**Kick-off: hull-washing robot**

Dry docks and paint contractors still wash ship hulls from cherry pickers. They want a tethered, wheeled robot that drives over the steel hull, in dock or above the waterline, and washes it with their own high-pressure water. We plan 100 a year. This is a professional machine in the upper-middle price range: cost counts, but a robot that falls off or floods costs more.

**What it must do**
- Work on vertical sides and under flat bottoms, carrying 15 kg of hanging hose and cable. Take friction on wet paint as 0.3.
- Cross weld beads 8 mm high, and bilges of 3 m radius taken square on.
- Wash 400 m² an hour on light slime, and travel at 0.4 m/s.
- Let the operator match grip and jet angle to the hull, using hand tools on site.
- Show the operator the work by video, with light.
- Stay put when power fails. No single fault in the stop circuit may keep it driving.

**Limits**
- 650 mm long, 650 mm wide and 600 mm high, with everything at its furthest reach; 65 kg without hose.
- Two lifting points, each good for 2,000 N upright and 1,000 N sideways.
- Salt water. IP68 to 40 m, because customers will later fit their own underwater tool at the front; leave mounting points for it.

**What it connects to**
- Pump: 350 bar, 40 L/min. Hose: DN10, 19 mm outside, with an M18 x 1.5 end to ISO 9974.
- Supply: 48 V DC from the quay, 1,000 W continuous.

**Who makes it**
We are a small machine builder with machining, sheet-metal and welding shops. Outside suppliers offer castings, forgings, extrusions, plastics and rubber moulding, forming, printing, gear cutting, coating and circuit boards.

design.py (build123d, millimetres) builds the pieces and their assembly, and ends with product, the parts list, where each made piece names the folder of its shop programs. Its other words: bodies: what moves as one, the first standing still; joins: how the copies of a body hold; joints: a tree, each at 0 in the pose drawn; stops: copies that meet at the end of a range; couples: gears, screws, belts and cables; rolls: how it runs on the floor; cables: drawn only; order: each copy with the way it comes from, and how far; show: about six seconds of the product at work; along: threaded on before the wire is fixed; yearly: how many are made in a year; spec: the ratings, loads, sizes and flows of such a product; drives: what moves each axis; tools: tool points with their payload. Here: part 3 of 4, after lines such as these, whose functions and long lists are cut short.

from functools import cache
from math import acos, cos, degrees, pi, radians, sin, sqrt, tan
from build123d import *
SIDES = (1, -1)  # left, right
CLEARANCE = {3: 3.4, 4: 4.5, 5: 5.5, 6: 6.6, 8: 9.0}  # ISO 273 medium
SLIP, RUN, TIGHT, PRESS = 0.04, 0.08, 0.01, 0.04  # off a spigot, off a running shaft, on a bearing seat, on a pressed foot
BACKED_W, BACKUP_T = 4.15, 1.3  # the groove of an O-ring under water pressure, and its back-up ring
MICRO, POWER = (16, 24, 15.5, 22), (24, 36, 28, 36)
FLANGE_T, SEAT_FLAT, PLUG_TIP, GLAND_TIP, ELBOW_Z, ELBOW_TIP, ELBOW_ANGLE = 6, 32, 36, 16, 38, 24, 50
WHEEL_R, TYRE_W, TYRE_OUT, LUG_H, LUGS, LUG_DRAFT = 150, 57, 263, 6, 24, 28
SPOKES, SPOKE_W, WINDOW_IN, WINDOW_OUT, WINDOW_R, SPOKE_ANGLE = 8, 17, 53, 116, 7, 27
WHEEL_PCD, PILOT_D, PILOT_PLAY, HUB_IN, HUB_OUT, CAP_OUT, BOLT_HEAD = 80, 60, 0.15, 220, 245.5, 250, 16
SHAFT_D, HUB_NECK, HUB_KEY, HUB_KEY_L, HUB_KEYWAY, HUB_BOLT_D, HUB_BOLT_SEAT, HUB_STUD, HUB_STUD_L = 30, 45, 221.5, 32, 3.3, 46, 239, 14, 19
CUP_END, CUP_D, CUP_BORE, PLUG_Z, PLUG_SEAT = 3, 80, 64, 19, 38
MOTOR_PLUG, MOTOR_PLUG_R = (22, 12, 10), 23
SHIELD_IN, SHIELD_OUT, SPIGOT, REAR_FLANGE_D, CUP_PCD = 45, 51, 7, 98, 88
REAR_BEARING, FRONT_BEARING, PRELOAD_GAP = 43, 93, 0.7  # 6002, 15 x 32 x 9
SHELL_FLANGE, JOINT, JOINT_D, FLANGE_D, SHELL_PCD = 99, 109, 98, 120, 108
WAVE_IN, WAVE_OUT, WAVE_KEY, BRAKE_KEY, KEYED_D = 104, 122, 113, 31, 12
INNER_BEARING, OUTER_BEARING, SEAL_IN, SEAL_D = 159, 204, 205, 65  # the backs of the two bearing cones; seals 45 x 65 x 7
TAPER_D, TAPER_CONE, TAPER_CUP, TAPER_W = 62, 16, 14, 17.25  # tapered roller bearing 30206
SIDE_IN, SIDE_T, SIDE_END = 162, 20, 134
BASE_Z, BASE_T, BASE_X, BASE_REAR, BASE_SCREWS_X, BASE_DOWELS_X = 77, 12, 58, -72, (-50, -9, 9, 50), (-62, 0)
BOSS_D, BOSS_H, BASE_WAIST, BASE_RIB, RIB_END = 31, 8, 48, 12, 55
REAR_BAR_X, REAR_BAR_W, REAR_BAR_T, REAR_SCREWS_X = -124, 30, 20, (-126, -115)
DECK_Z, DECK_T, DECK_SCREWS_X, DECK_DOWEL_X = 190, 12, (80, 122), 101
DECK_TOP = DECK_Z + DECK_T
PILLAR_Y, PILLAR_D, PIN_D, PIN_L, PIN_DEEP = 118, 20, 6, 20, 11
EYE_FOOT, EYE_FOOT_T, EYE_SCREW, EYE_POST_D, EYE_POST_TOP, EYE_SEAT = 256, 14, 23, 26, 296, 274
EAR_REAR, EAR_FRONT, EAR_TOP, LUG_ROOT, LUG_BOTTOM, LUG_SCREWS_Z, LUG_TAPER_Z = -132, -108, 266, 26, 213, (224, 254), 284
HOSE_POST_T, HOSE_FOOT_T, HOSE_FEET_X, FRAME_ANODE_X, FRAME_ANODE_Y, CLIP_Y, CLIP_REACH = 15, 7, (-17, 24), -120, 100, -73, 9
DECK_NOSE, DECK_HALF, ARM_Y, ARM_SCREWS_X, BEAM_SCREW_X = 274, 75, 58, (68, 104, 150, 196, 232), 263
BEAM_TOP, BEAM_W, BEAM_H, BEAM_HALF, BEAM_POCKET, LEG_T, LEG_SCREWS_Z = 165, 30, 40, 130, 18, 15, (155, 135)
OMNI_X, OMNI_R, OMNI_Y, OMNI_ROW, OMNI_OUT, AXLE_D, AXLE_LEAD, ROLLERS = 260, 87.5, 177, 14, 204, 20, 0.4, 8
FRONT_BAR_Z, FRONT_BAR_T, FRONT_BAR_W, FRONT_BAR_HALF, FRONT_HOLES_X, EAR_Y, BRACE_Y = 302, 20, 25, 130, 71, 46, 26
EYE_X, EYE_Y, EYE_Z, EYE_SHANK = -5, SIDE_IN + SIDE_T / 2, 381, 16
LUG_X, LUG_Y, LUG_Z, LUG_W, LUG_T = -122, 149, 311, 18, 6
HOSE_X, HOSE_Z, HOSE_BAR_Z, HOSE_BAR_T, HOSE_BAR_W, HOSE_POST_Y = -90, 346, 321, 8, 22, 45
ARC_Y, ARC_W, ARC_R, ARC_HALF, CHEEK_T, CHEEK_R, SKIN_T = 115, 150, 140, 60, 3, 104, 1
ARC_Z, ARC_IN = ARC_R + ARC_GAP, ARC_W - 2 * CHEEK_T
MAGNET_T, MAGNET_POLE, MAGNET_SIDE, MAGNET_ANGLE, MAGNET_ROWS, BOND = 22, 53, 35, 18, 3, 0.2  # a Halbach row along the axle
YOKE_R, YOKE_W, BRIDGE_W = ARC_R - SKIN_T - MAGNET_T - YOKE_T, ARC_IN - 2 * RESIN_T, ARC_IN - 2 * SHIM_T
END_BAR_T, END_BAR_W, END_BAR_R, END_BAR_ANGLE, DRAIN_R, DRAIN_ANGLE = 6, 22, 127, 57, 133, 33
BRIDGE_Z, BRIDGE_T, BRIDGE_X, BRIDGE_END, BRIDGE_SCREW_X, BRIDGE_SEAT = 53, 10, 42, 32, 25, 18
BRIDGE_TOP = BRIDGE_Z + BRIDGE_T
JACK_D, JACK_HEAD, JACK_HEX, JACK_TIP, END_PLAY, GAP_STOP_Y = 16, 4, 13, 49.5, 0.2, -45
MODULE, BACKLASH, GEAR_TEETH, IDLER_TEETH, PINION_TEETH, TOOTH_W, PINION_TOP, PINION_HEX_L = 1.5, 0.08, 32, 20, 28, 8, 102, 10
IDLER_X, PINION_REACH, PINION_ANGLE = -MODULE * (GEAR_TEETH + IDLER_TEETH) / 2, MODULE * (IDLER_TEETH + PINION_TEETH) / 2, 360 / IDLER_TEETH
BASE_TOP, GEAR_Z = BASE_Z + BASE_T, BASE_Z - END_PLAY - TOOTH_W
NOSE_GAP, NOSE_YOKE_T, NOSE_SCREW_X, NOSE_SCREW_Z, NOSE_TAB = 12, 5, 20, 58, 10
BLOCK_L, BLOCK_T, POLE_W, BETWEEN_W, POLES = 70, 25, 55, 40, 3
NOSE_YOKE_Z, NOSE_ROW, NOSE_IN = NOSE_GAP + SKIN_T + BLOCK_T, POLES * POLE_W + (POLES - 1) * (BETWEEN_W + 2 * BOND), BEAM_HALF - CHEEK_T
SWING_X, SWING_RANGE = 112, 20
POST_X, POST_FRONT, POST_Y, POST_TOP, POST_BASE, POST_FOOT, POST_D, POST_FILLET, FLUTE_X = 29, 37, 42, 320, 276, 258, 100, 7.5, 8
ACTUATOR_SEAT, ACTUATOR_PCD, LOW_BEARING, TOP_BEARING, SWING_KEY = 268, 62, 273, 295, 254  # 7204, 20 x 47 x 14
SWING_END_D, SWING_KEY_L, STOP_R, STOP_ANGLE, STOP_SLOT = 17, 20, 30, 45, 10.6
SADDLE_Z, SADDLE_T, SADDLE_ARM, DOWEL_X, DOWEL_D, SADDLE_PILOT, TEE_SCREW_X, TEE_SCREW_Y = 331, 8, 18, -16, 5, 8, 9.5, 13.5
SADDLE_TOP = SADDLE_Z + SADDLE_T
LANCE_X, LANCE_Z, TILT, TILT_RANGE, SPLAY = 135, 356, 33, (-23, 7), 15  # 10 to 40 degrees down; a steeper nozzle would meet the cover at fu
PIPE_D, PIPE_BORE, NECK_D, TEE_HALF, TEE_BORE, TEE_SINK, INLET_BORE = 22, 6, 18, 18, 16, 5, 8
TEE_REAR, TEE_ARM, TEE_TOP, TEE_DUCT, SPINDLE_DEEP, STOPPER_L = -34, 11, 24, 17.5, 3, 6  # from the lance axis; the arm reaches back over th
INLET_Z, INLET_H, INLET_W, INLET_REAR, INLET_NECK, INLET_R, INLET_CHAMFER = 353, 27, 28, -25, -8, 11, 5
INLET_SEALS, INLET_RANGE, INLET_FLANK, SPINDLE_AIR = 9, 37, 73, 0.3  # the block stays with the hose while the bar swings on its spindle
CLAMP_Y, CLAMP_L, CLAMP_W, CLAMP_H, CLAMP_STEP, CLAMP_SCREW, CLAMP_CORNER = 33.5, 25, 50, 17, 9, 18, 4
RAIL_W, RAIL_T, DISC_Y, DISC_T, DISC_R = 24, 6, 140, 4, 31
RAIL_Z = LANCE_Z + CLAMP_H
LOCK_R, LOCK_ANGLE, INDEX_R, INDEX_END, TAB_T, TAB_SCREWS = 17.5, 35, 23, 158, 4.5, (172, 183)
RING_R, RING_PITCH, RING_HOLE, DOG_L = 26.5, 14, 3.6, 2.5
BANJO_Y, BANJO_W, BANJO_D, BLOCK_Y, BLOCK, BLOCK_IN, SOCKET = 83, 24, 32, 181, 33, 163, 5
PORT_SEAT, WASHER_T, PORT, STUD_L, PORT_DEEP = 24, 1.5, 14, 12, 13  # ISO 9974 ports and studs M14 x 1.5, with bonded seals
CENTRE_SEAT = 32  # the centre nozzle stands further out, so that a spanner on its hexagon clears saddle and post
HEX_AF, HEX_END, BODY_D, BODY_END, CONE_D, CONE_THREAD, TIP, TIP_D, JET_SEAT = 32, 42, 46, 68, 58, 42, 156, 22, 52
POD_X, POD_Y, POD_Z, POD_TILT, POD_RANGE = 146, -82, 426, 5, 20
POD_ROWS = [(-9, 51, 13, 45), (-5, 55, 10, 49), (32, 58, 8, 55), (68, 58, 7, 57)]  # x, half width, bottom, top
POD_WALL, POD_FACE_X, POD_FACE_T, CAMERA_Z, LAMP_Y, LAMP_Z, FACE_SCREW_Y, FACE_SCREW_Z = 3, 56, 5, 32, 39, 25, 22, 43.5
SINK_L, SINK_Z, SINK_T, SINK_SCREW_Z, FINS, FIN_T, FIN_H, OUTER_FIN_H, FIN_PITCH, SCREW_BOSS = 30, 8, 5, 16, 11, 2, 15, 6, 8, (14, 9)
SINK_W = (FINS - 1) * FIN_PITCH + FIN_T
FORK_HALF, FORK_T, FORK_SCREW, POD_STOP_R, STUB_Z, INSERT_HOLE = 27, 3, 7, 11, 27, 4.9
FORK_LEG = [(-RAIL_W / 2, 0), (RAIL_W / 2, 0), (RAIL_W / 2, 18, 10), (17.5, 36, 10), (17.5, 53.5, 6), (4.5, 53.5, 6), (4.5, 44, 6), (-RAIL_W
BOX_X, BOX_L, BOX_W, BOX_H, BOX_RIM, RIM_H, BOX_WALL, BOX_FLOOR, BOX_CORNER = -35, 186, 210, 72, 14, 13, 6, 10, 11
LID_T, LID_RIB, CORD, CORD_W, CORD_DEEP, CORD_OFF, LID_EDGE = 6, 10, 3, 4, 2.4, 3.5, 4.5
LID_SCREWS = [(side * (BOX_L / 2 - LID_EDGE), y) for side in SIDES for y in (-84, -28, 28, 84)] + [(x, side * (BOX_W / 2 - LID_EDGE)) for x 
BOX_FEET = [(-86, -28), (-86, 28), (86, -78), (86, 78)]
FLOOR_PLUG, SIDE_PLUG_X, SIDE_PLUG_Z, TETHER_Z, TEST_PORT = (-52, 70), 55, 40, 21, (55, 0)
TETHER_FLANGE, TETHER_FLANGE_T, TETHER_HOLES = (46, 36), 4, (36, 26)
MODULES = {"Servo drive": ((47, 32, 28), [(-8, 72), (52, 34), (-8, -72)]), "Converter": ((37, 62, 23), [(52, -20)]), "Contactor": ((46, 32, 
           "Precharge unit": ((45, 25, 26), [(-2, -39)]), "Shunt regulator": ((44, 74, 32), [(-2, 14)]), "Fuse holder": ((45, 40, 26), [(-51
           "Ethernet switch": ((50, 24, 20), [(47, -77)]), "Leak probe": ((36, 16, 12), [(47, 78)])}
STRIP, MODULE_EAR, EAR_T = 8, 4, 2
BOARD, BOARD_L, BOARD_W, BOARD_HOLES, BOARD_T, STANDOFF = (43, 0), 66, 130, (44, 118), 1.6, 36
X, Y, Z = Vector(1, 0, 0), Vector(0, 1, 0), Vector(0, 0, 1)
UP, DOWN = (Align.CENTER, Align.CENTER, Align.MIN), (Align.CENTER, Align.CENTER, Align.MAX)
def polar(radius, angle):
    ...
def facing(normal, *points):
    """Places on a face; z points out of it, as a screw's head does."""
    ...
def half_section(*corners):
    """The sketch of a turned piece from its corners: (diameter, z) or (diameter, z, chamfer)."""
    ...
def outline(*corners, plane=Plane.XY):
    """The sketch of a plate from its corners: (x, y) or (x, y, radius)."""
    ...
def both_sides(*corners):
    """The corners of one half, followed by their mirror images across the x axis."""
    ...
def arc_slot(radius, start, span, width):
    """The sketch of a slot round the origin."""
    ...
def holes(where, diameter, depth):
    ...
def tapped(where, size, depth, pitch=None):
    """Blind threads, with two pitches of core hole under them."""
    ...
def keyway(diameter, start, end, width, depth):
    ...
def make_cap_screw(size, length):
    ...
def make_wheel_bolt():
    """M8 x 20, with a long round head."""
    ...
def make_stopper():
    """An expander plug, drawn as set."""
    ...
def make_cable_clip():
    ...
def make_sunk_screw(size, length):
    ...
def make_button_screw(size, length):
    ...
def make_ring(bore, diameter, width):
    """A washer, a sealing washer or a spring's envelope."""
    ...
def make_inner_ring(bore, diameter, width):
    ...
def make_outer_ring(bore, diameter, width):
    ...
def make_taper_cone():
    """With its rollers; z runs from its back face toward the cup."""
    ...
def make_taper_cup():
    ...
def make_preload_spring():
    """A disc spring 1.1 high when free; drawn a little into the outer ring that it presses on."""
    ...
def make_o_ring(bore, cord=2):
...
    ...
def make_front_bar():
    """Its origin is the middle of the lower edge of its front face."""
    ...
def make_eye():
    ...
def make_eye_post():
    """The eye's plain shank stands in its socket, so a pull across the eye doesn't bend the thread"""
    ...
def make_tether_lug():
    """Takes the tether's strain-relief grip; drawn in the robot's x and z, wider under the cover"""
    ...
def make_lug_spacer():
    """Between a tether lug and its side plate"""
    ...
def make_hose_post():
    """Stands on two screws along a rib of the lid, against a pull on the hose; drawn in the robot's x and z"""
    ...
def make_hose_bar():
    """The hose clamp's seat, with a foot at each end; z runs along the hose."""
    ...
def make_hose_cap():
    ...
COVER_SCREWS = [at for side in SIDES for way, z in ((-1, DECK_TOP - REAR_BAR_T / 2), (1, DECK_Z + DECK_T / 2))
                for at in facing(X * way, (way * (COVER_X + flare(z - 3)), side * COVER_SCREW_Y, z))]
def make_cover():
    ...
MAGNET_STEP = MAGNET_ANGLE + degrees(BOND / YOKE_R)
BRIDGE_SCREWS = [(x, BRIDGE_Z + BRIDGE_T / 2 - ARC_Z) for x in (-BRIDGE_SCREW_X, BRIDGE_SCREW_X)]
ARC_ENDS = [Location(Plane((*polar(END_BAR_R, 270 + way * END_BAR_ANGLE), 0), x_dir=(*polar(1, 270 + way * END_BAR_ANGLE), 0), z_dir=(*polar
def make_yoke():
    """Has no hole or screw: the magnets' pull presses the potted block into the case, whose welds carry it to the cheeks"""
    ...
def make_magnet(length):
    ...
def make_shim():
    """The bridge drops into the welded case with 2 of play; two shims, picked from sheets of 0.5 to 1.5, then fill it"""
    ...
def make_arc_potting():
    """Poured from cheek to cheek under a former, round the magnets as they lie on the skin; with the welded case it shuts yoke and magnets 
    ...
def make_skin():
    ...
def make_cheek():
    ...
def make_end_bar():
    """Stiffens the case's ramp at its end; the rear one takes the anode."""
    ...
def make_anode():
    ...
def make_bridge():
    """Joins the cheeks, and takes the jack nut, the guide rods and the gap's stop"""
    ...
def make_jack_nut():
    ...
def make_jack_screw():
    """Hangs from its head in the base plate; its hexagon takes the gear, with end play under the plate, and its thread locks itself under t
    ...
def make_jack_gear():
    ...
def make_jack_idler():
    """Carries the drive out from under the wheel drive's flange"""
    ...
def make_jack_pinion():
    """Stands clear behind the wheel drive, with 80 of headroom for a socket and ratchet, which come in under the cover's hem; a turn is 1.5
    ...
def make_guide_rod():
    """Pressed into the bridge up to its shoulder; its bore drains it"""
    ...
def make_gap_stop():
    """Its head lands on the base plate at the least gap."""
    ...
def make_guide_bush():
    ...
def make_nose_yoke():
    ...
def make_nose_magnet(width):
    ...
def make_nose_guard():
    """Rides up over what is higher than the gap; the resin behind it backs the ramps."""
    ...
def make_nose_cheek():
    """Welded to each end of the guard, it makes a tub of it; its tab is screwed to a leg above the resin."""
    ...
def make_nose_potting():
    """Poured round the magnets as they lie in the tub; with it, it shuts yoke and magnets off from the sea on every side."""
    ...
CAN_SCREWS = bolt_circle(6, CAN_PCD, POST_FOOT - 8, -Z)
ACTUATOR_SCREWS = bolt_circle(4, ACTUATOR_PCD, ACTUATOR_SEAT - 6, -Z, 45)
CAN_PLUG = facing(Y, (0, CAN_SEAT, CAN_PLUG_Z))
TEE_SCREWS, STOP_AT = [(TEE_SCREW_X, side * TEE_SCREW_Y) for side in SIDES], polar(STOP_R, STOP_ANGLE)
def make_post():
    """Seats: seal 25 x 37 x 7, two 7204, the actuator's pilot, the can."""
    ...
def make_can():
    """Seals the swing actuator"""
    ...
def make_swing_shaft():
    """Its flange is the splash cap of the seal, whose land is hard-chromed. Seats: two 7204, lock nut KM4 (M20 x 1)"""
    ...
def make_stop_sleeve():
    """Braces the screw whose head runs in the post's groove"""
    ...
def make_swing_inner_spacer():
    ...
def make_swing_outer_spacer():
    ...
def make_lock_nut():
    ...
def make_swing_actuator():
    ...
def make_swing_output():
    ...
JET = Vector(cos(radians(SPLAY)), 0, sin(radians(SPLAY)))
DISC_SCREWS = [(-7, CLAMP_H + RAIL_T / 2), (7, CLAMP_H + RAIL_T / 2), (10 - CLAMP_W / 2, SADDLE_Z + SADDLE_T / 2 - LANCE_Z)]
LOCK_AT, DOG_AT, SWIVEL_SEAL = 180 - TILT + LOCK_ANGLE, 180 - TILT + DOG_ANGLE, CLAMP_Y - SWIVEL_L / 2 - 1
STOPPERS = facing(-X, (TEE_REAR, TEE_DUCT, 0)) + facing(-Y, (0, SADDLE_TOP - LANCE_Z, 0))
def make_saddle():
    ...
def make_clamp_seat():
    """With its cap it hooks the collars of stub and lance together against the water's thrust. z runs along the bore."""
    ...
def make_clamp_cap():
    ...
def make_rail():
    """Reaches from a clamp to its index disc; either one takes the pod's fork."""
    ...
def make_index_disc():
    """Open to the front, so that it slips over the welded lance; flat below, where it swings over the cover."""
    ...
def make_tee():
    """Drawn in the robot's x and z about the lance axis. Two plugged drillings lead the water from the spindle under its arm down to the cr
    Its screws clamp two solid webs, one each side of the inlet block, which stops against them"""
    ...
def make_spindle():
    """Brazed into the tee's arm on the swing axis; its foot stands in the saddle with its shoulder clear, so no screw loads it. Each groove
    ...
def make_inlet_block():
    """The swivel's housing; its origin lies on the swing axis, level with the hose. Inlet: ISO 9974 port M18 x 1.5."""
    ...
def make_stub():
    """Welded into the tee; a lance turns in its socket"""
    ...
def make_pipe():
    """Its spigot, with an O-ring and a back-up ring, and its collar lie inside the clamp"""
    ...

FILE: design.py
@cache
def make_rotary_jet():
    face = JET_SEAT + WASHER_T
    with BuildPart() as jet:
        revolve(half_section((5, face - STUD_L), (PORT, face - STUD_L, 1), (PORT, face), (28, face, 1), (28, 104), (14, 132), (14, TIP - 2, 1), (7, TIP - 2), (0.8, TIP - 8), (0.8, TIP - 10),
                             (5, TIP - 14), (5, 125), (19, 100), (19, JET_SEAT + 8), (5, JET_SEAT + 8)), Axis.Z)
        with Locations((14, 0, 92), (-14, 0, 92)):
            Box(4, 30, 14, mode=Mode.SUBTRACT)
    return jet.part


# ---------------------------------------------------------------- camera pod

POD_LUG_OUT = FORK_HALF - FORK_T
FACE_SCREWS = facing(X, *[(POD_FACE_X + POD_FACE_T, side * FACE_SCREW_Y, FACE_SCREW_Z) for side in SIDES])
SINK_SCREWS = facing(X, *[(POD_FACE_X + POD_FACE_T, side * FACE_SCREW_Y, SINK_SCREW_Z) for side in SIDES])
POD_PIVOTS = [at for side in SIDES for at in facing(Y * side, (0, side * POD_LUG_OUT, 0))]


def pod_section(x, half, bottom, top, wall=0):
    """An arched roof over a flat floor."""
    half, bottom, top, corner = half - wall, bottom + wall, top - wall, 12 - wall
    with BuildSketch(Plane.YZ.offset(x)) as sketch:
        with BuildLine():
            EllipticalCenterArc((0, bottom + corner), half, top - bottom - corner, start_angle=0, arc_size=180)
            CenterArc((corner - half, bottom + corner), corner, 180, 90)
            Line((corner - half, bottom), (half - corner, bottom))
            CenterArc((half - corner, bottom + corner), corner, 270, 90)
        make_face()
    return sketch.sketch


@cache
def make_pod_shell():
    (rear, *_), first, middle, last = POD_ROWS
    with BuildPart() as hollow:
        loft([pod_section(*row, wall=POD_WALL) for row in (first, middle, last)])
        with Locations(*[(POD_FACE_X, side * FACE_SCREW_Y, FACE_SCREW_Z - SCREW_BOSS[1] / 2) for side in SIDES]):
            Box(*SCREW_BOSS, 20, align=(Align.MAX, Align.CENTER, Align.MIN), mode=Mode.SUBTRACT)
    with BuildPart() as shell:
        loft([pod_section(*row) for row in POD_ROWS[1:]])
        fillet(shell.faces().sort_by(Axis.X)[-1].edges(), 2)
        loft([pod_section(rear, *first[1:], wall=3), pod_section(rear + 1.2, *first[1:], wall=0.9), pod_section(*first)])
        add(hollow.part, mode=Mode.SUBTRACT)
        for side in SIDES:
            extrude(outline((-8, -16.5, 5), (9.5, -16.5, 5), (12, -6), (24, 10), (-4, 12), (-8, 5, 4), plane=Plane.XZ.offset(-side * POD_LUG_OUT)), amount=7, dir=-Y * side)
            stop = arc_slot(POD_STOP_R, 270 + POD_TILT - POD_RANGE, 2 * POD_RANGE, 4.4)
            extrude(Plane.XZ.offset(-side * POD_LUG_OUT) * stop, amount=7, dir=-Y * side, mode=Mode.SUBTRACT)
        with Locations((POD_FACE_X - SINK_L / 2, 0, SINK_Z)):  # a window for the heat sink, which also drains the shell
            Box(SINK_L + 1, SINK_W + 1, 2 * SINK_T, mode=Mode.SUBTRACT)
        holes(POD_PIVOTS, INSERT_HOLE, 7)
        holes(sunk_by(FACE_SCREWS, POD_FACE_T), INSERT_HOLE, 8)
        holes(facing(-X, (rear, 0, STUB_Z)), 8, 5)
    return shell.part


@cache
def make_pod_face():
    _, _, middle, last = POD_ROWS
    row = [a + (b - a) * (POD_FACE_X - middle[0]) / (last[0] - middle[0]) for a, b in zip(middle, last)]
    with BuildPart() as face:
        extrude(pod_section(*row, wall=POD_WALL + 0.5), amount=POD_FACE_T, dir=X)
        front = POD_FACE_X + POD_FACE_T
        holes(facing(X, (front, 0, CAMERA_Z)), 26, POD_FACE_T)
        holes(facing(X, *[(front, side * LAMP_Y, LAMP_Z) for side in SIDES]), 20, POD_FACE_T)
        holes(FACE_SCREWS + SINK_SCREWS, CLEARANCE[4], POD_FACE_T)
    return face.part


@cache
def make_pod_sink():
    """Screwed to the back of the face with thermal paste; its fins hang under the shell. Face, shell and fins shed 0.23 W/K in still air:
    the pod runs 27 K warm with the lamps at a third, as they are run in air, and 48 K at full light"""
    front = (Align.MAX, Align.CENTER, Align.MIN)
    with BuildPart() as sink:
        with Locations((POD_FACE_X, 0, SINK_Z)):
            Box(SINK_L, SINK_W, SINK_T, align=front)
        with Locations((POD_FACE_X, 0, SINK_Z - FIN_H)), GridLocations(0, FIN_PITCH, 1, FINS - 2):
            Box(SINK_L, FIN_T, FIN_H, align=front)
        with Locations((POD_FACE_X, 0, SINK_Z - OUTER_FIN_H)), GridLocations(0, SINK_W - FIN_T, 1, 2):
            Box(SINK_L, FIN_T, OUTER_FIN_H, align=front)
        with Locations(*[(POD_FACE_X, side * FACE_SCREW_Y, SINK_Z) for side in SIDES]):
            Box(*SCREW_BOSS, SINK_SCREW_Z + SCREW_BOSS[1] / 2 - SINK_Z, align=front)
        tapped(sunk_by(SINK_SCREWS, POD_FACE_T), 4, 8.5)
    return sink.part


@cache
def make_camera():
    """Sealed, with a domed port; its nose is threaded M26 x 1.5."""
    with BuildPart() as camera:
        revolve(half_section((0, -40), (26, -40, 2), (26, -6), (32, -6), (32, 0), (26, 0), (26, 7, 0.8), (0, 7)), Axis.Z)
        with Locations((0, 0, 2)):
            Sphere(11)
    return camera.part


@cache
def make_lamp():
    """Sealed; its nose is threaded M20 x 1.5."""
    with BuildPart() as lamp:
        revolve(half_section((0, -24), (18, -24, 2), (18, -5), (23, -5), (23, 0), (20, 0), (20, 7, 0.8), (16, 7), (16, 6), (0, 6)), Axis.Z)
    return lamp.part


@cache
def make_boot():
    """Its bore is 0.3 under the cable, which it grips."""
    with BuildPart() as boot:
        revolve(half_section((3.7, -5.5), (10, -5.5), (10, -4), (8, -4), (8, 0), (10, 0), (10, 1.5), (7.5, 1.5), (6.5, 16), (3.7, 16)), Axis.Z)
    return boot.part


@cache
def make_fork():
    """Its origin is the middle of its foot."""
    x, z, half = POD_X - LANCE_X, POD_Z - RAIL_Z - RAIL_T, RAIL_W / 2
    with BuildPart() as fork:
        extrude(outline((-FORK_HALF, z + 20), (-FORK_HALF, 0, 2 * FORK_T), (FORK_HALF, 0, 2 * FORK_T), (FORK_HALF, z + 20), (POD_LUG_OUT, z + 20), (POD_LUG_OUT, FORK_T, FORK_T),
                        (-POD_LUG_OUT, FORK_T, FORK_T), (-POD_LUG_OUT, z + 20), plane=Plane.YZ), amount=40, both=True)
        extrude(outline(*FORK_LEG, plane=Plane.XZ), amount=40, both=True, mode=Mode.INTERSECT)
        holes(facing(Y, (x, FORK_HALF, z)), CLEARANCE[4], 2 * FORK_HALF)
        holes(facing(Y, (x, FORK_HALF, z - POD_STOP_R)), 4, 2 * FORK_HALF)
        holes(facing(Z, (0, -FORK_SCREW, FORK_T), (0, FORK_SCREW, FORK_T)), CLEARANCE[4], FORK_T)
    return fork.part


# ---------------------------------------------------------------- electronics box

BOARD_POSTS = [(BOARD[0] + sx * BOARD_HOLES[0] / 2, BOARD[1] + sy * BOARD_HOLES[1] / 2) for sx in SIDES for sy in SIDES]
MODULE_SCREWS = [(x + side * (length / 2 - MODULE_EAR), y + side * (width / 2 - MODULE_EAR)) for (length, width, _), spots in MODULES.values() for x, y in spots for side in SIDES]
POCKET_L, POCKET_W = BOX_L - 2 * BOX_RIM, BOX_W - 2 * BOX_RIM
SIDE_PLUGS = [at for side in SIDES for at in facing(Y * side, (SIDE_PLUG_X, side * (POCKET_W / 2 + BOX_WALL), SIDE_PLUG_Z))]
FLOOR_PLUGS = [Location(Plane((FLOOR_PLUG[0], side * FLOOR_PLUG[1], 0), x_dir=(*polar(1, -side * (90 + ELBOW_ANGLE)), 0), z_dir=-Z)) for side in SIDES]
TETHER = Location(Plane((-BOX_L / 2, 0, TETHER_Z), x_dir=Y, z_dir=-X))
TETHER_CORNERS = GridLocations(*TETHER_HOLES, 2, 2).locations
TETHER_SCREWS = [TETHER * at for at in TETHER_CORNERS]


def cord_line(more):
    """The sketch inside the middle of the lid's seal, grown by so much."""
    with BuildSketch() as sketch:
        RectangleRounded(POCKET_L + 2 * (CORD_OFF + more), POCKET_W + 2 * (CORD_OFF + more), BOX_CORNER + CORD_OFF + more)
    return sketch.sketch


@cache
def make_box():
    """Its walls are thinned under the rim, so that it fits between the wheel drives' flanges; they stay thick at the feet and the tether."""
    end, wall, side, (_, rear_foot), (_, front_foot) = BOX_L / 2, POCKET_L / 2 + BOX_WALL, POCKET_W / 2 + BOX_WALL, BOX_FEET[1], BOX_FEET[3]
    with BuildPart() as box:
        extrude(outline(*both_sides((-end, rear_foot + 6, 4), (-wall, rear_foot + 16, 11), (-wall, side, 14), (wall - 6, side, 12), (end, front_foot + 6, 6), (end, front_foot - 6, 4), (wall, front_foot - 16, 11))),
                amount=BOX_H, dir=Z)
        with BuildSketch(Plane.XY.offset(BOX_H)):
            RectangleRounded(BOX_L, BOX_W, 8)
        extrude(amount=-RIM_H)
        with BuildSketch(Plane.XY.offset(BOX_FLOOR)):
            RectangleRounded(POCKET_L, POCKET_W, BOX_CORNER)
        extrude(amount=BOX_H, mode=Mode.SUBTRACT)
        with BuildSketch(Plane.XY.offset(BOX_H)):
            add(cord_line(CORD_W / 2))
            add(cord_line(-CORD_W / 2), mode=Mode.SUBTRACT)
        extrude(amount=-CORD_DEEP, mode=Mode.SUBTRACT)
        tapped(facing(Z, *[(x, y, BOX_H) for x, y in LID_SCREWS]), 4, 10.5)
        tapped(facing(-Z, *[(x, y, 0) for x, y in BOX_FEET]), 6, 15)
        tapped(facing(Z, *[(x, y, BOX_FLOOR) for x, y in MODULE_SCREWS + BOARD_POSTS]), 3, 6)
        holes(FLOOR_PLUGS, POWER[0], BOX_FLOOR)
        holes(SIDE_PLUGS, MICRO[0], BOX_WALL)
        holes([TETHER], 18, BOX_RIM)
        tapped(TETHER_SCREWS, 4, 9.5)
    return box.part


@cache
def make_lid():
    """Ribbed against 0.5 MPa; the hose posts stand on its outer ribs. A vacuum on the test port proves the seal after each opening."""
    with BuildPart() as lid:
        with BuildSketch():
            RectangleRounded(BOX_L, BOX_W, 8)
        extrude(amount=LID_T)
        with BuildSketch(Plane.XY.offset(LID_T)):
            with Locations(*[(0, y) for y in (-HOSE_POST_Y, 0, HOSE_POST_Y)]):
                SlotOverall(POCKET_L, 16)
        extrude(amount=LID_RIB)
        holes(facing(Z, *[(x, y, LID_T) for x, y in LID_SCREWS]), CLEARANCE[4], LID_T)
        tapped(facing(Z, *[(HOSE_X - BOX_X + x, side * HOSE_POST_Y, LID_T + LID_RIB) for side in SIDES for x in HOSE_FEET_X]), 6, 11)
        holes(facing(Z, (*TEST_PORT, LID_T + LID_RIB)), 8, LID_T + LID_RIB)
    return lid.part


@cache
def make_lid_seal():
    with BuildPart() as seal:
        path = cord_line(0).face().outer_wire()
        with BuildSketch(Plane(path @ 0, z_dir=path % 0)):
            Circle(CORD / 2)
        sweep(path=path)
    return seal.part


@cache
def make_tether_socket():
    with BuildPart() as socket:
        revolve(half_section((0, -10), (18 - RUN, -10, 0.8), (18 - RUN, 0), (20, 0), (20, 26, 0.5), (0, 26)), Axis.Z)
        with BuildSketch():
            RectangleRounded(*TETHER_FLANGE, 4)
        extrude(amount=TETHER_FLANGE_T)
        with Locations((10, 0, 16)):
            Box(2, 3, 9, align=UP)
        holes(sunk_by(TETHER_CORNERS, -TETHER_FLANGE_T), CLEARANCE[4], TETHER_FLANGE_T)
    return socket.part

@cache
def make_tether_plug():
    """A locking sleeve and an angled hood, with a chamfered top and a sunk screw head in each side."""
    half, hood = 10, 29
    with BuildPart() as plug:
        with BuildSketch(Plane.XY.offset(16)):
            RegularPolygon(13, 6, major_radius=False)
        extrude(amount=hood - 16)
        extrude(outline((-4, hood), (19, hood), (19, hood + 22, 3), (-1, hood + 22), (-4, hood + 19), plane=Plane.YZ), amount=half, both=True)
        for side in SIDES:
            head = facing(X * side, (side * half, 8, hood + 12))
            holes(head, 9, 1)
            holes(head, 3, 3)
        holes(facing(-Z, (0, 0, 16)), 20, 10)
        keyway(20, 16, 25, 3, 1)
    return plug.part


@cache
def make_module(name):
    """A potted module with a terminal strip across its top, and a screw in each of two notched corners."""
    length, width, height = MODULES[name][0]
    ears = [(side * (length / 2 - MODULE_EAR), side * (width / 2 - MODULE_EAR), EAR_T) for side in SIDES]
    with BuildPart() as module:
        Box(length, width, height - STRIP, align=UP)
        Box(STRIP, width - 2, height, align=UP)
        with Locations(*ears):
            Box(2 * MODULE_EAR, 2 * MODULE_EAR, height, align=UP, mode=Mode.SUBTRACT)
        holes(facing(Z, *ears), CLEARANCE[3], EAR_T)
    return module.part


@cache
def make_fuse_holder():
    """Its two blade fuses stand in the open, under the lid."""
    _, width, height = MODULES["Fuse holder"][0]
    with BuildPart() as holder:
        add(make_module("Fuse holder"))
        with Locations((0, 0, height - STRIP)), GridLocations(0, width - 6, 1, 2):
            Box(19, 5, 16, align=UP)
    return holder.part


@cache
def make_standoff():
    with BuildPart() as standoff:
        with BuildSketch():
            RegularPolygon(2.75, 6, major_radius=False)
        extrude(amount=STANDOFF)
        Cylinder(1.5, 5, align=DOWN)
        holes(facing(Z, (0, 0, STANDOFF)), 3, 8)
    return standoff.part


@cache
def make_board():
    with BuildPart() as board:
        with BuildSketch():
            RectangleRounded(BOARD_L, BOARD_W, 2)
            with GridLocations(*BOARD_HOLES, 2, 2):
                Circle(1.6, mode=Mode.SUBTRACT)
        extrude(amount=BOARD_T)
    return board.part


# ---------------------------------------------------------------- where the copies stand; left before right

def within(frames, *places):
    return [frame * at for frame in frames for at in places or [Location()]]


def up(*heights):
    return [Pos(0, 0, z) for z in heights]


DRIVES = [Location((0, 0, WHEEL_R), (-90 * side, 0, 0)) for side in SIDES]
WHEELS = [drive * Rot(0, 0, -side * SPOKE_ANGLE) for drive, side in zip(DRIVES, SIDES)]
OMNIS = [Location((OMNI_X, side * OMNI_Y, OMNI_R), (-90 * side, 0, 0)) for side in SIDES]
LEGS = [Location(Plane((OMNI_X, side * BEAM_HALF, OMNI_R), x_dir=-X * side, z_dir=Y * side)) for side in SIDES]
ARCS = [Location((0, side * ARC_Y, ARC_Z), (90, 0, 0)) for side in SIDES]
JACKS = [Pos(0, side * ARC_Y, 0) for side in SIDES]
BRIDGES = [jack * Rot(0, 0, 90 - 90 * side) for jack, side in zip(JACKS, SIDES)]
JACK_IDLERS = [jack * Location((IDLER_X, 0, 0), (0, 0, 180 / IDLER_TEETH)) for jack in JACKS]
JACK_PINIONS = [Location((x, y, 0), (0, 0, side * PINION_ANGLE)) for (x, y), side in zip(PINIONS, SIDES)]
TAPERS = [Pos(0, 0, INNER_BEARING), Pos(0, 0, OUTER_BEARING) * Rot(180, 0, 0)]
SWING = [Pos(SWING_X, 0, 0)]
LANCES = [Location((LANCE_X, 0, LANCE_Z), (0, TILT, 0)) * Rot(-90 * side, 0, 0) for side in SIDES]
NOZZLES = [Location(Plane((LANCE_X, 0, LANCE_Z), x_dir=Y, z_dir=Rot(0, TILT, 0).x_axis.direction)) * Pos(0, 0, CENTRE_SEAT - PORT_SEAT)]
NOZZLES += within(LANCES, *[Location(Plane((0, 0, z), x_dir=Y, z_dir=JET)) for z in (BANJO_Y, BLOCK_Y)])
TEE = [Location((LANCE_X, 0, LANCE_Z), (90, 0, 0))]
CLAMPS = [Location((LANCE_X, side * CLAMP_Y, LANCE_Z), (90, 0, 0)) for side in SIDES]
SWIVELS = within(SWING, *[at for way in SIDES for at in facing(Z * way, (0, 0, INLET_Z + way * INLET_SEALS))]) + within(LANCES, *up(SWIVEL_SEAL))  # z points away from the water
HOSE = [Location(Plane((HOSE_X, 0, HOSE_Z), x_dir=Y, z_dir=X))]
CLIP = [Location(Plane((SWING_X - POST_X - FRONT_BAR_W, CLIP_Y, FRONT_BAR_Z + FRONT_BAR_T / 2), x_dir=Y, z_dir=-X))]
RAILS = [Location((LANCE_X, 0, RAIL_Z), (0, 0, 90 - 90 * side)) for side in SIDES]
FORK = Pos(LANCE_X, POD_Y, RAIL_Z + RAIL_T)
POD = [Location((POD_X, POD_Y, POD_Z), (0, POD_TILT, 0))]
BOX = [Pos(BOX_X, 0, DECK_TOP)]
SOCKETS = within(SWING, *CAN_PLUG) + within(BOX, *SIDE_PLUGS)


def each_side(normal, *points):
    """Places on the left, then their mirror images on the right."""
    return [at for side in SIDES for at in facing((normal.X, side * normal.Y, normal.Z), *[(x, side * y, z) for x, y, z in points])]


def upright(x, y, z, thickness):
    """A plate that is drawn in the robot's x and z, on the left and on the right; y is its middle."""
    return [Location((x, side * y + thickness / 2, z), (90, 0, 0)) for side in SIDES]


def in_arcs(step):
    """The magnets so many blocks from the middle of each row."""
    return within(ARCS, *[Location((0, 0, step * ((MAGNET_POLE + MAGNET_SIDE) / 2 + BOND)), (0, 0, (row - (MAGNET_ROWS - 1) / 2) * MAGNET_STEP)) for row in range(MAGNET_ROWS)])


def under_nose(count):
    return [Pos(OMNI_X, (k - (count - 1) / 2) * (POLE_W + BETWEEN_W + 2 * BOND), NOSE_YOKE_Z) for k in range(count)]


def on_floor(points, height=0):
    return within(BOX, *[Pos(x, y, BOX_FLOOR + height) for x, y in points])


places = {
    "Tyre": [Location((0, side * (TYRE_OUT - TYRE_W / 2), WHEEL_R), (90, 0, 0)) for side in SIDES],
    "Rim": WHEELS, "Hub": WHEELS, "Hub bolt": WHEELS, "Hub cap": WHEELS, "Output shaft": WHEELS, "Flexspline": WHEELS,
    "Hub key": within(WHEELS, *[Rot(0, 0, angle) * Pos(SHAFT_D / 2 - 4, 0, HUB_KEY) for angle in (0, 180)]),
    "Hub O-ring": within(WHEELS, *up(HUB_SEAL)),
    "Wheel bolt": within(WHEELS, *WHEEL_BOLTS),
    "Hub cap screw": within(WHEELS, *up(CAP_OUT)),
    "Bearing carrier": DRIVES, "Motor shell": DRIVES, "Motor shield": DRIVES, "Motor cup": DRIVES, "Rotor shaft": DRIVES,
    "Stator": DRIVES, "Rotor": DRIVES, "Circular spline": DRIVES, "Wave generator": DRIVES,
    "Brake": DRIVES, "Brake disc": DRIVES, "Encoder": DRIVES, "Encoder disc": DRIVES,
    "Wheel bearing inner": within(DRIVES, *TAPERS),
    "Wheel bearing outer": within(DRIVES, *TAPERS),
    "Wheel inner spacer": within(DRIVES, *up(INNER_BEARING + TAPER_CONE)),
    "Wheel seal": within(DRIVES, *up(SEAL_IN, SEAL_IN + 7)),
    "Rotor bearing inner": within(DRIVES, *up(REAR_BEARING, FRONT_BEARING)),
    "Rotor bearing outer": within(DRIVES, *up(REAR_BEARING, FRONT_BEARING)),
    "Preload spring": within(DRIVES, *up(REAR_BEARING - PRELOAD_GAP)),
    "Lead bush": within(DRIVES, *[Pos(x, y) for x, y in LEADS]),
    "Wave key": within(DRIVES, Pos(KEYED_D / 2 - 2.5, 0, WAVE_KEY)),
    "Brake key": within(DRIVES, Pos(KEYED_D / 2 - 2.5, 0, BRAKE_KEY)),
    "Wave washer plate": within(DRIVES, *up(WAVE_OUT)),
    "Wave screw": within(DRIVES, *up(WAVE_OUT + 1.2)),
    "Shell O-ring": within(DRIVES, *up(JOINT + SPIGOT / 2)),
    "Shield O-ring": within(DRIVES, *up(SHIELD_IN - SPIGOT / 2, SHIELD_OUT + SPIGOT / 2)),
    "Cup screw": within(DRIVES, *CUP_SCREWS),
    "Shell screw": within(DRIVES, *SHELL_SCREWS),
    "Gear screw": within(DRIVES, *GEAR_SCREWS),
    "Flexspline screw": within(WHEELS, *FLEX_SCREWS),
    "Brake screw": within(DRIVES, *BRAKE_SCREWS),
    "Encoder screw": within(DRIVES, *ENCODER_SCREWS),
    "Drive screw": within(DRIVES, *MOUNT_SCREWS),
    "Penetrator": within(DRIVES, *CUP_PLUG),
    "Motor plug": within(DRIVES, Pos(0, MOTOR_PLUG_R, CUP_END + 5)),
    "Drive socket": within(BOX, *FLOOR_PLUGS), "Drive plug": within(BOX, *FLOOR_PLUGS),
    "Socket": SOCKETS, "Plug": SOCKETS, "Lead plug": SOCKETS[:1],

    "Side plate": upright(0, EYE_Y, 0, SIDE_T),
    "Base dowel": each_side(Y, *[(x, SIDE_IN - PIN_DEEP, BASE_Z + BASE_T / 2) for x in BASE_DOWELS_X]),
    "Deck dowel": each_side(Z, (DECK_DOWEL_X, EYE_Y, DECK_Z - PIN_DEEP)),
    "Base plate": up(BASE_Z),
    "Rear bar": [Pos(REAR_BAR_X, 0, DECK_TOP - REAR_BAR_T)],
    "Deck": up(DECK_Z),
    "Arm": upright(0, ARM_Y, 0, SIDE_T),
    "Front beam": [Pos(OMNI_X, 0, BEAM_TOP)],
    "Leg": LEGS,
    "Axle": [Location((OMNI_X, 0, OMNI_R), (90, 0, 0))],
    "Omni wheel": OMNIS, "Omni sleeve": OMNIS,
    "Omni cap": within(OMNIS, *up(OMNI_OUT - OMNI_Y)),
    "Omni screw": within(OMNIS, *up(OMNI_OUT - OMNI_Y + 5)),
    "Pillar": each_side(Z, (FRONT_HOLES_X, PILLAR_Y, DECK_TOP)),
    "Front bar": [Pos(SWING_X - POST_X, 0, FRONT_BAR_Z)],
    "Lifting eye": [Pos(EYE_X, side * EYE_Y, EYE_SEAT) for side in SIDES],
    "Eye post": [Pos(EYE_X, side * EYE_Y, EYE_FOOT) for side in SIDES],
    "Eye post screw": each_side(Z, *[(EYE_X + way * EYE_SCREW, EYE_Y, EYE_FOOT + EYE_FOOT_T) for way in SIDES]),
    "Tether lug": upright(LUG_X, LUG_Y, 0, LUG_T),
    "Lug spacer": upright(LUG_X, SIDE_IN - LUG_SPACER_T / 2, 0, LUG_SPACER_T),
    "Hose post": upright(HOSE_X, HOSE_POST_Y, HOSE_FOOT, HOSE_POST_T),
    "Hose post screw": each_side(Z, *[(HOSE_X + x, HOSE_POST_Y, HOSE_FOOT + HOSE_FOOT_T) for x in HOSE_FEET_X]),
    "Hose bar": HOSE, "Hose cap": HOSE,
    "Hose cap screw": within(HOSE, *facing(Y, (-CLAMP_SCREW, CLAMP_STEP, 0), (CLAMP_SCREW, CLAMP_STEP, 0))),
    "Frame anode": each_side(-Z, (FRAME_ANODE_X, FRAME_ANODE_Y, DECK_TOP - REAR_BAR_T)),
    "Cable clip": CLIP,
    "Clip screw": within(CLIP, *up(1.6)),
    "Cover": [Location()],
    "Cover screw": COVER_SCREWS,
    "Base screw": each_side(Y, *[(x, SIDE_IN + SIDE_T, z) for x, z in SIDE_SCREWS["base"]]),
    "Rear bar screw": each_side(Y, *[(x, SIDE_IN + SIDE_T, z) for x, z in SIDE_SCREWS["rear bar"]]),
    "Deck screw": each_side(Z, *[(x, EYE_Y, DECK_TOP) for x in DECK_SCREWS_X]),
    "Arm screw": each_side(Z, *[(x, ARM_Y, DECK_TOP) for x in ARM_SCREWS_X]),
    "Beam screw": each_side(Z, (BEAM_SCREW_X, ARM_Y, DECK_TOP)),
    "Leg screw": each_side(Y, *[(OMNI_X, BEAM_HALF + LEG_T, z) for z in LEG_SCREWS_Z]),
    "Pillar foot screw": each_side(-Z, (FRONT_HOLES_X, PILLAR_Y, DECK_Z)),
    "Pillar top screw": each_side(Z, (FRONT_HOLES_X, PILLAR_Y, FRONT_BAR_Z + FRONT_BAR_T)),
    "Post screw": each_side(Z, (FRONT_HOLES_X, EAR_Y, FRONT_BAR_Z + FRONT_BAR_T)),
    "Brace screw": each_side(-X, (SWING_X - POST_X - FRONT_BAR_W, BRACE_Y, FRONT_BAR_Z + FRONT_BAR_T / 2)),
    "Lug screw": each_side(-Y, *[(LUG_X, LUG_Y - LUG_T / 2, z) for z in LUG_SCREWS_Z]),
    "Hose bar screw": each_side(Z, (HOSE_X, HOSE_POST_Y, HOSE_BAR_Z + HOSE_BAR_T)),

    "Yoke": ARCS, "Magnet skin": ARCS, "Arc potting": ARCS,
    "South magnet": in_arcs(-1), "Side magnet": in_arcs(0), "North magnet": in_arcs(1),
    "Case shim": within(ARCS, *up(BRIDGE_W / 2, -ARC_IN / 2)),
    "Cheek": within(ARCS, *up(ARC_IN / 2, -ARC_W / 2)),
    "End bar": within(ARCS, *ARC_ENDS),
    "Anode": within(ARCS, ARC_ENDS[0] * Pos(0, 0, END_BAR_T)),
    "Bridge screw": within(ARCS, *[at for side in SIDES for at in facing(Z * side, *[(x, y, side * ARC_W / 2) for x, y in BRIDGE_SCREWS])]),
    "Bridge": within(BRIDGES, *up(BRIDGE_Z)),
    "Jack nut": within(JACKS, *up(BRIDGE_Z)),
    "Jack screw": JACKS, "Jack idler": JACK_IDLERS, "Jack pinion": JACK_PINIONS,
    "Jack gear": within(JACKS, *up(GEAR_Z)),
    "Jack circlip": [at for gears in zip(JACK_PINIONS, JACK_IDLERS) for at in within(gears, *up(BASE_TOP + 0.2))],
    "Guide rod": within(JACKS, *[Pos(x, y, BRIDGE_TOP) for x, y in RODS]),
    "Guide bush": within(JACKS, *[Pos(x, y, BASE_Z - BOSS_H) for x, y in RODS]),
    "Gap stop": within(BRIDGES, Pos(0, GAP_STOP_Y, BRIDGE_TOP)),
    "Nose yoke": [Pos(OMNI_X, 0)], "Nose guard": [Pos(OMNI_X, 0)], "Nose potting": [Pos(OMNI_X, 0)],
    "Nose cheek": upright(OMNI_X, NOSE_IN + CHEEK_T / 2, 0, CHEEK_T),
    "Nose nut": each_side(-Y, *[(OMNI_X + way * NOSE_SCREW_X, NOSE_IN, NOSE_SCREW_Z) for way in SIDES]),
    "Nose pole magnet": under_nose(POLES), "Nose side magnet": under_nose(POLES - 1),
    "Nose screw": each_side(Y, *[(OMNI_X + way * NOSE_SCREW_X, BEAM_HALF + LEG_T, NOSE_SCREW_Z) for way in SIDES]),

    "Swing post": SWING, "Swing can": SWING, "Swing shaft": SWING, "Swing actuator": SWING, "Swing output": SWING,
    "Swing bearing inner": within(SWING, *up(TOP_BEARING, LOW_BEARING)),
    "Swing bearing outer": within(SWING, *up(TOP_BEARING, LOW_BEARING)),
    "Swing inner spacer": within(SWING, *up(LOW_BEARING + 14)),
    "Swing outer spacer": within(SWING, *up(LOW_BEARING + 14)),
    "Lock nut": within(SWING, Pos(0, 0, LOW_BEARING - 6)),
    "Swing key": within(SWING, Pos(SWING_END_D / 2 - 3, 0, SWING_KEY)),
    "Swing seal": within(SWING, *up(POST_TOP - 7)),
    "Can O-ring": within(SWING, *up(POST_FOOT + 4)),
    "Can screw": within(SWING, *CAN_SCREWS),
    "Actuator screw": within(SWING, *ACTUATOR_SCREWS),
    "Saddle": within(SWING, *up(SADDLE_Z)),
    "Stop sleeve": within(SWING, Pos(*STOP_AT, POST_TOP + 1)),
    "Stop screw": within(SWING, *facing(-Z, (*STOP_AT, POST_TOP + 1))),
    "Saddle dowel": within(SWING, Pos(DOWEL_X, 0, SADDLE_TOP - 17)),
    "Tee": TEE, "Spindle": SWING,
    "Stopper": within(TEE, *STOPPERS),
    "Inlet block": within(SWING, *up(INLET_Z)),
    "Swivel O-ring": within(SWIVELS, *up(-BACKUP_T / 2)),
    "Back-up ring": within(SWIVELS, *up(BACKED_W / 2 - BACKUP_T)),
    "Tee screw": within(SWING, *[Pos(x, y, LANCE_Z + TEE_TOP - TEE_SINK) for x, y in TEE_SCREWS]),
    "Clamp seat": CLAMPS, "Clamp cap": CLAMPS,
    "Clamp screw": within(CLAMPS, *facing(Y, (-CLAMP_SCREW, CLAMP_STEP, 0), (CLAMP_SCREW, CLAMP_STEP, 0))),
    "Rail": RAILS,
    "Rail screw": within(RAILS, Pos(0, CLAMP_Y, RAIL_T)),
    "Index disc": upright(LANCE_X, DISC_Y + DISC_T / 2, LANCE_Z, DISC_T),
    "Disc screw": each_side(Y, *[(LANCE_X + x, DISC_Y + DISC_T, LANCE_Z + z) for x, z in DISC_SCREWS]),
    "Tee stub": LANCES, "Lance pipe": LANCES, "Banjo": LANCES, "End block": LANCES, "Index hub": LANCES,
    "Tab screw": within(LANCES, *facing(-X, *[(-BLOCK / 2 - TAB_T, 0, z) for z in TAB_SCREWS])),
    "Lock screw": each_side(-Y, (LANCE_X + polar(LOCK_R, LOCK_AT)[0], DISC_Y, LANCE_Z + polar(LOCK_R, LOCK_AT)[1])),
    "Dog screw": each_side(Y, (LANCE_X + polar(RING_R, DOG_AT)[0], DISC_Y + DISC_T, LANCE_Z + polar(RING_R, DOG_AT)[1])),
    "Nozzle body": NOZZLES, "Nozzle cone": NOZZLES, "Rotary jet": NOZZLES,
    "Bonded seal": within(NOZZLES, *up(PORT_SEAT)), "Jet seal": within(NOZZLES, *up(JET_SEAT)),

    "Fork": [FORK],
    "Fork screw": within([FORK], Pos(0, -FORK_SCREW, FORK_T), Pos(0, FORK_SCREW, FORK_T)),
    "Pod shell": POD, "Pod face": POD, "Pod heat sink": POD,
    "Sink screw": within(POD, *SINK_SCREWS),
    "Pod insert": within(POD, *POD_PIVOTS, *sunk_by(FACE_SCREWS, POD_FACE_T)),
    "Pod washer": within(POD, *sunk_by(POD_PIVOTS, -FORK_T)),
    "Pod pivot screw": within(POD, *sunk_by(POD_PIVOTS, -FORK_T - 0.55)),
    "Pod stop screw": [at for side in SIDES for at in facing(Y * side, (POD_X, POD_Y + side * FORK_HALF, POD_Z - POD_STOP_R))],
    "Face screw": within(POD, *FACE_SCREWS),
    "Camera": within(POD, *facing(X, (POD_FACE_X, 0, CAMERA_Z))),
    "Lamp": within(POD, *facing(X, *[(POD_FACE_X, side * LAMP_Y, LAMP_Z) for side in SIDES])),
    "Cable boot": within(POD, *facing(-X, (POD_ROWS[0][0], 0, STUB_Z))),

    "Box": BOX,
    "Lid": within(BOX, *up(BOX_H)),
    "Test plug": within(BOX, Pos(*TEST_PORT, BOX_H + LID_T + LID_RIB)),
    "Lid seal": within(BOX, *up(BOX_H - CORD_DEEP / 2)),
    "Lid screw": within(BOX, *[Pos(x, y, BOX_H + LID_T) for x, y in LID_SCREWS]),
    "Box rear screw": facing(-Z, *[(x, y, DECK_TOP - REAR_BAR_T) for x, y in BOX_SCREWS[:2]]),
    "Box front screw": facing(-Z, *[(x, y, DECK_Z) for x, y in BOX_SCREWS[2:]]),
    "Tether socket": within(BOX, TETHER), "Tether plug": within(BOX, TETHER),
    "Tether screw": within(BOX, *sunk_by(TETHER_SCREWS, -TETHER_FLANGE_T)),
    **{name: on_floor(spots) for name, (_, spots) in MODULES.items()},
    "Module screw": on_floor(MODULE_SCREWS, EAR_T),
    "Standoff": on_floor(BOARD_POSTS),
    "Controller board": on_floor([BOARD], STANDOFF),
    "Board screw": on_floor(BOARD_POSTS, STANDOFF + BOARD_T),
}

if __name__ == "__main__":
    assembly = Compound(children=[
        *[at * make_cover() for at in places["Cover"]],  # Cover
        *[at * make_tyre() for at in places["Tyre"]],  # Tyre
        *[at * make_rim() for at in places["Rim"]],  # Rim
        *[at * make_hub() for at in places["Hub"]],  # Hub
        *[at * make_key(8, HUB_KEY_L, 7) for at in places["Hub key"]],  # Hub key
        *[at * make_hub_bolt() for at in places["Hub bolt"]],  # Hub bolt
        *[at * make_o_ring(42) for at in places["Hub O-ring"]],  # Hub O-ring
        *[at * make_hub_cap() for at in places["Hub cap"]],  # Hub cap
        *[at * make_wheel_bolt() for at in places["Wheel bolt"]],  # Wheel bolt
        *[at * make_sunk_screw(5, 12) for at in places["Hub cap screw"]],  # Hub cap screw
        *[at * make_carrier() for at in places["Bearing carrier"]],  # Bearing carrier
        *[at * make_motor_shell() for at in places["Motor shell"]],  # Motor shell
        *[at * make_shield() for at in places["Motor shield"]],  # Motor shield
        *[at * make_motor_cup() for at in places["Motor cup"]],  # Motor cup
        *[at * make_output_shaft() for at in places["Output shaft"]],  # Output shaft
        *[at * make_rotor_shaft() for at in places["Rotor shaft"]],  # Rotor shaft
        *[at * make_stator() for at in places["Stator"]],  # Stator
        *[at * make_rotor() for at in places["Rotor"]],  # Rotor
        *[at * make_circular_spline() for at in places["Circular spline"]],  # Circular spline
        *[at * make_flexspline() for at in places["Flexspline"]],  # Flexspline
        *[at * make_wave_generator() for at in places["Wave generator"]],  # Wave generator
        *[at * make_brake() for at in places["Brake"]],  # Brake
        *[at * make_brake_disc() for at in places["Brake disc"]],  # Brake disc
        *[at * make_encoder() for at in places["Encoder"]],  # Encoder
        *[at * make_encoder_disc() for at in places["Encoder disc"]],  # Encoder disc
        *[at * make_taper_cone() for at in places["Wheel bearing inner"]],  # Wheel bearing inner
        *[at * make_taper_cup() for at in places["Wheel bearing outer"]],  # Wheel bearing outer
        *[at * make_wheel_inner_spacer() for at in places["Wheel inner spacer"]],  # Wheel inner spacer
        *[at * make_lip_seal(HUB_NECK, SEAL_D) for at in places["Wheel seal"]],  # Wheel seal
        *[at * make_inner_ring(15, 32, 9) for at in places["Rotor bearing inner"]],  # Rotor bearing inner
        *[at * make_outer_ring(15, 32, 9) for at in places["Rotor bearing outer"]],  # Rotor bearing outer
        *[at * make_preload_spring() for at in places["Preload spring"]],  # Preload spring
        *[at * make_lead_bush() for at in places["Lead bush"]],  # Lead bush
        *[at * make_key(4, 12) for at in places["Wave key"]],  # Wave key
        *[at * make_key(4, 10) for at in places["Brake key"]],  # Brake key
        *[at * make_ring(4.3, 15, 1.2) for at in places["Wave washer plate"]],  # Wave washer plate
        *[at * make_cap_screw(4, 10) for at in places["Wave screw"]],  # Wave screw
        *[at * make_o_ring(94) for at in places["Shell O-ring"]],  # Shell O-ring
        *[at * make_o_ring(65) for at in places["Shield O-ring"]],  # Shield O-ring
        *[at * make_cap_screw(4, 20) for at in places["Cup screw"]],  # Cup screw
        *[at * make_cap_screw(5, 20) for at in places["Shell screw"]],  # Shell screw
        *[at * make_cap_screw(4, 20) for at in places["Gear screw"]],  # Gear screw
        *[at * make_cap_screw(6, 14) for at in places["Flexspline screw"]],  # Flexspline screw
        *[at * make_cap_screw(3, 25) for at in places["Brake screw"]],  # Brake screw
        *[at * make_cap_screw(3, 8) for at in places["Encoder screw"]],  # Encoder screw
        *[at * make_cap_screw(8, 35) for at in places["Drive screw"]],  # Drive screw
        *[at * make_penetrator() for at in places["Penetrator"]],  # Penetrator
        *[at * make_motor_plug() for at in places["Motor plug"]],  # Motor plug
        *[at * make_socket(POWER, BOX_FLOOR) for at in places["Drive socket"]],  # Drive socket
        *[at * make_drive_plug() for at in places["Drive plug"]],  # Drive plug
        *[at * make_socket(MICRO, BOX_WALL) for at in places["Socket"]],  # Socket
        *[at * make_plug() for at in places["Plug"]],  # Plug
        *[at * make_lead_plug() for at in places["Lead plug"]],  # Lead plug
        *[at * make_side_plate() for at in places["Side plate"]],  # Side plate
        *[at * make_dowel(PIN_D, PIN_L) for at in places["Base dowel"]],  # Base dowel
        *[at * make_dowel(PIN_D, PIN_L) for at in places["Deck dowel"]],  # Deck dowel
        *[at * make_base_plate() for at in places["Base plate"]],  # Base plate
        *[at * make_rear_bar() for at in places["Rear bar"]],  # Rear bar
        *[at * make_deck() for at in places["Deck"]],  # Deck
        *[at * make_arm() for at in places["Arm"]],  # Arm
        *[at * make_beam() for at in places["Front beam"]],  # Front beam
        *[at * make_leg() for at in places["Leg"]],  # Leg
        *[at * make_axle() for at in places["Axle"]],  # Axle
        *[at * make_omni_wheel() for at in places["Omni wheel"]],  # Omni wheel
        *[at * make_omni_sleeve() for at in places["Omni sleeve"]],  # Omni sleeve
        *[at * make_omni_cap() for at in places["Omni cap"]],  # Omni cap
        *[at * make_sunk_screw(6, 16) for at in places["Omni screw"]],  # Omni screw
        *[at * make_pillar() for at in places["Pillar"]],  # Pillar
        *[at * make_front_bar() for at in places["Front bar"]],  # Front bar

        *[at * make_eye() for at in places["Lifting eye"]],  # Lifting eye
        *[at * make_eye_post() for at in places["Eye post"]],  # Eye post
        *[at * make_cap_screw(8, 30) for at in places["Eye post screw"]],  # Eye post screw
        *[at * make_tether_lug() for at in places["Tether lug"]],  # Tether lug
        *[at * make_lug_spacer() for at in places["Lug spacer"]],  # Lug spacer
        *[at * make_hose_post() for at in places["Hose post"]],  # Hose post
        *[at * make_cap_screw(6, 16) for at in places["Hose post screw"]],  # Hose post screw
        *[at * make_hose_bar() for at in places["Hose bar"]],  # Hose bar
        *[at * make_hose_cap() for at in places["Hose cap"]],  # Hose cap
        *[at * make_cap_screw(5, 20) for at in places["Hose cap screw"]],  # Hose cap screw
        *[at * make_anode() for at in places["Frame anode"]],  # Frame anode
        *[at * make_cable_clip() for at in places["Cable clip"]],  # Cable clip
        *[at * make_button_screw(4, 8) for at in places["Clip screw"]],  # Clip screw
        *[at * make_button_screw(4, 10) for at in places["Cover screw"]],  # Cover screw
        *[at * make_cap_screw(6, 35) for at in places["Base screw"]],  # Base screw
        *[at * make_button_screw(6, 35) for at in places["Rear bar screw"]],  # Rear bar screw
        *[at * make_cap_screw(8, 30) for at in places["Deck screw"]],  # Deck screw
        *[at * make_sunk_screw(6, 25) for at in places["Arm screw"]],  # Arm screw
        *[at * make_sunk_screw(8, 50) for at in places["Beam screw"]],  # Beam screw
        *[at * make_sunk_screw(8, 30) for at in places["Leg screw"]],  # Leg screw
        *[at * make_cap_screw(8, 30) for at in places["Pillar foot screw"]],  # Pillar foot screw
        *[at * make_sunk_screw(8, 35) for at in places["Pillar top screw"]],  # Pillar top screw
        *[at * make_sunk_screw(6, 35) for at in places["Post screw"]],  # Post screw
        *[at * make_sunk_screw(5, 35) for at in places["Brace screw"]],  # Brace screw
        *[at * make_cap_screw(8, 30) for at in places["Lug screw"]],  # Lug screw
        *[at * make_sunk_screw(6, 20) for at in places["Hose bar screw"]],  # Hose bar screw
        *[at * make_yoke() for at in places["Yoke"]],  # Yoke
        *[at * make_magnet(MAGNET_POLE) for at in places["North magnet"]],  # North magnet
        *[at * make_magnet(MAGNET_SIDE) for at in places["Side magnet"]],  # Side magnet
        *[at * make_magnet(MAGNET_POLE) for at in places["South magnet"]],  # South magnet
        *[at * make_skin() for at in places["Magnet skin"]],  # Magnet skin
        *[at * make_cheek() for at in places["Cheek"]],  # Cheek
        *[at * make_shim() for at in places["Case shim"]],  # Case shim
        *[at * make_arc_potting() for at in places["Arc potting"]],  # Arc potting
        *[at * make_end_bar() for at in places["End bar"]],  # End bar
        *[at * make_anode() for at in places["Anode"]],  # Anode
        *[at * make_cap_screw(5, 16) for at in places["Bridge screw"]],  # Bridge screw
        *[at * make_bridge() for at in places["Bridge"]],  # Bridge
        *[at * make_jack_nut() for at in places["Jack nut"]],  # Jack nut
        *[at * make_jack_screw() for at in places["Jack screw"]],  # Jack screw
        *[at * make_jack_gear() for at in places["Jack gear"]],  # Jack gear
        *[at * make_jack_idler() for at in places["Jack idler"]],  # Jack idler
        *[at * make_jack_pinion() for at in places["Jack pinion"]],  # Jack pinion
        *[at * make_circlip(15.2, 19.6, 1) for at in places["Jack circlip"]],  # Jack circlip
        *[at * make_guide_rod() for at in places["Guide rod"]],  # Guide rod
        *[at * make_gap_stop() for at in places["Gap stop"]],  # Gap stop
        *[at * make_guide_bush() for at in places["Guide bush"]],  # Guide bush
        *[at * make_nose_yoke() for at in places["Nose yoke"]],  # Nose yoke
        *[at * make_nose_magnet(POLE_W) for at in places["Nose pole magnet"]],  # Nose pole magnet
        *[at * make_nose_magnet(BETWEEN_W) for at in places["Nose side magnet"]],  # Nose side magnet
        *[at * make_nose_guard() for at in places["Nose guard"]],  # Nose guard
        *[at * make_nose_cheek() for at in places["Nose cheek"]],  # Nose cheek
        *[at * make_nose_potting() for at in places["Nose potting"]],  # Nose potting
        *[at * make_sunk_screw(6, 25) for at in places["Nose screw"]],  # Nose screw
        *[at * make_nut() for at in places["Nose nut"]],  # Nose nut
        *[at * make_post() for at in places["Swing post"]],  # Swing post
        *[at * make_can() for at in places["Swing can"]],  # Swing can
        *[at * make_swing_shaft() for at in places["Swing shaft"]],  # Swing shaft
        *[at * make_swing_actuator() for at in places["Swing actuator"]],  # Swing actuator
        *[at * make_swing_output() for at in places["Swing output"]],  # Swing output
        *[at * make_inner_ring(20, 47, 14) for at in places["Swing bearing inner"]],  # Swing bearing inner
        *[at * make_outer_ring(20, 47, 14) for at in places["Swing bearing outer"]],  # Swing bearing outer
        *[at * make_swing_inner_spacer() for at in places["Swing inner spacer"]],  # Swing inner spacer
        *[at * make_swing_outer_spacer() for at in places["Swing outer spacer"]],  # Swing outer spacer
        *[at * make_lock_nut() for at in places["Lock nut"]],  # Lock nut
        *[at * make_key(5, SWING_KEY_L) for at in places["Swing key"]],  # Swing key
        *[at * make_lip_seal(25, 37) for at in places["Swing seal"]],  # Swing seal
        *[at * make_o_ring(76) for at in places["Can O-ring"]],  # Can O-ring
        *[at * make_cap_screw(4, 16) for at in places["Can screw"]],  # Can screw
        *[at * make_cap_screw(4, 16) for at in places["Actuator screw"]],  # Actuator screw
        *[at * make_saddle() for at in places["Saddle"]],  # Saddle
        *[at * make_stop_sleeve() for at in places["Stop sleeve"]],  # Stop sleeve
        *[at * make_cap_screw(6, 16) for at in places["Stop screw"]],  # Stop screw
        *[at * make_dowel(DOWEL_D, 16) for at in places["Saddle dowel"]],  # Saddle dowel
        *[at * make_stub() for at in places["Tee stub"]],  # Tee stub
        *[at * make_tee() for at in places["Tee"]],  # Tee
        *[at * make_spindle() for at in places["Spindle"]],  # Spindle
        *[at * make_stopper() for at in places["Stopper"]],  # Stopper
        *[at * make_inlet_block() for at in places["Inlet block"]],  # Inlet block
        *[at * make_o_ring(8.5) for at in places["Swivel O-ring"]],  # Swivel O-ring
        *[at * make_backup_ring() for at in places["Back-up ring"]],  # Back-up ring
        *[at * make_cap_screw(5, 50) for at in places["Tee screw"]],  # Tee screw
        *[at * make_clamp_seat() for at in places["Clamp seat"]],  # Clamp seat
        *[at * make_clamp_cap() for at in places["Clamp cap"]],  # Clamp cap
        *[at * make_cap_screw(5, 35) for at in places["Clamp screw"]],  # Clamp screw
        *[at * make_rail() for at in places["Rail"]],  # Rail
        *[at * make_sunk_screw(5, 12) for at in places["Rail screw"]],  # Rail screw
        *[at * make_index_disc() for at in places["Index disc"]],  # Index disc
        *[at * make_sunk_screw(3, 10) for at in places["Disc screw"]],  # Disc screw
        *[at * make_pipe() for at in places["Lance pipe"]],  # Lance pipe
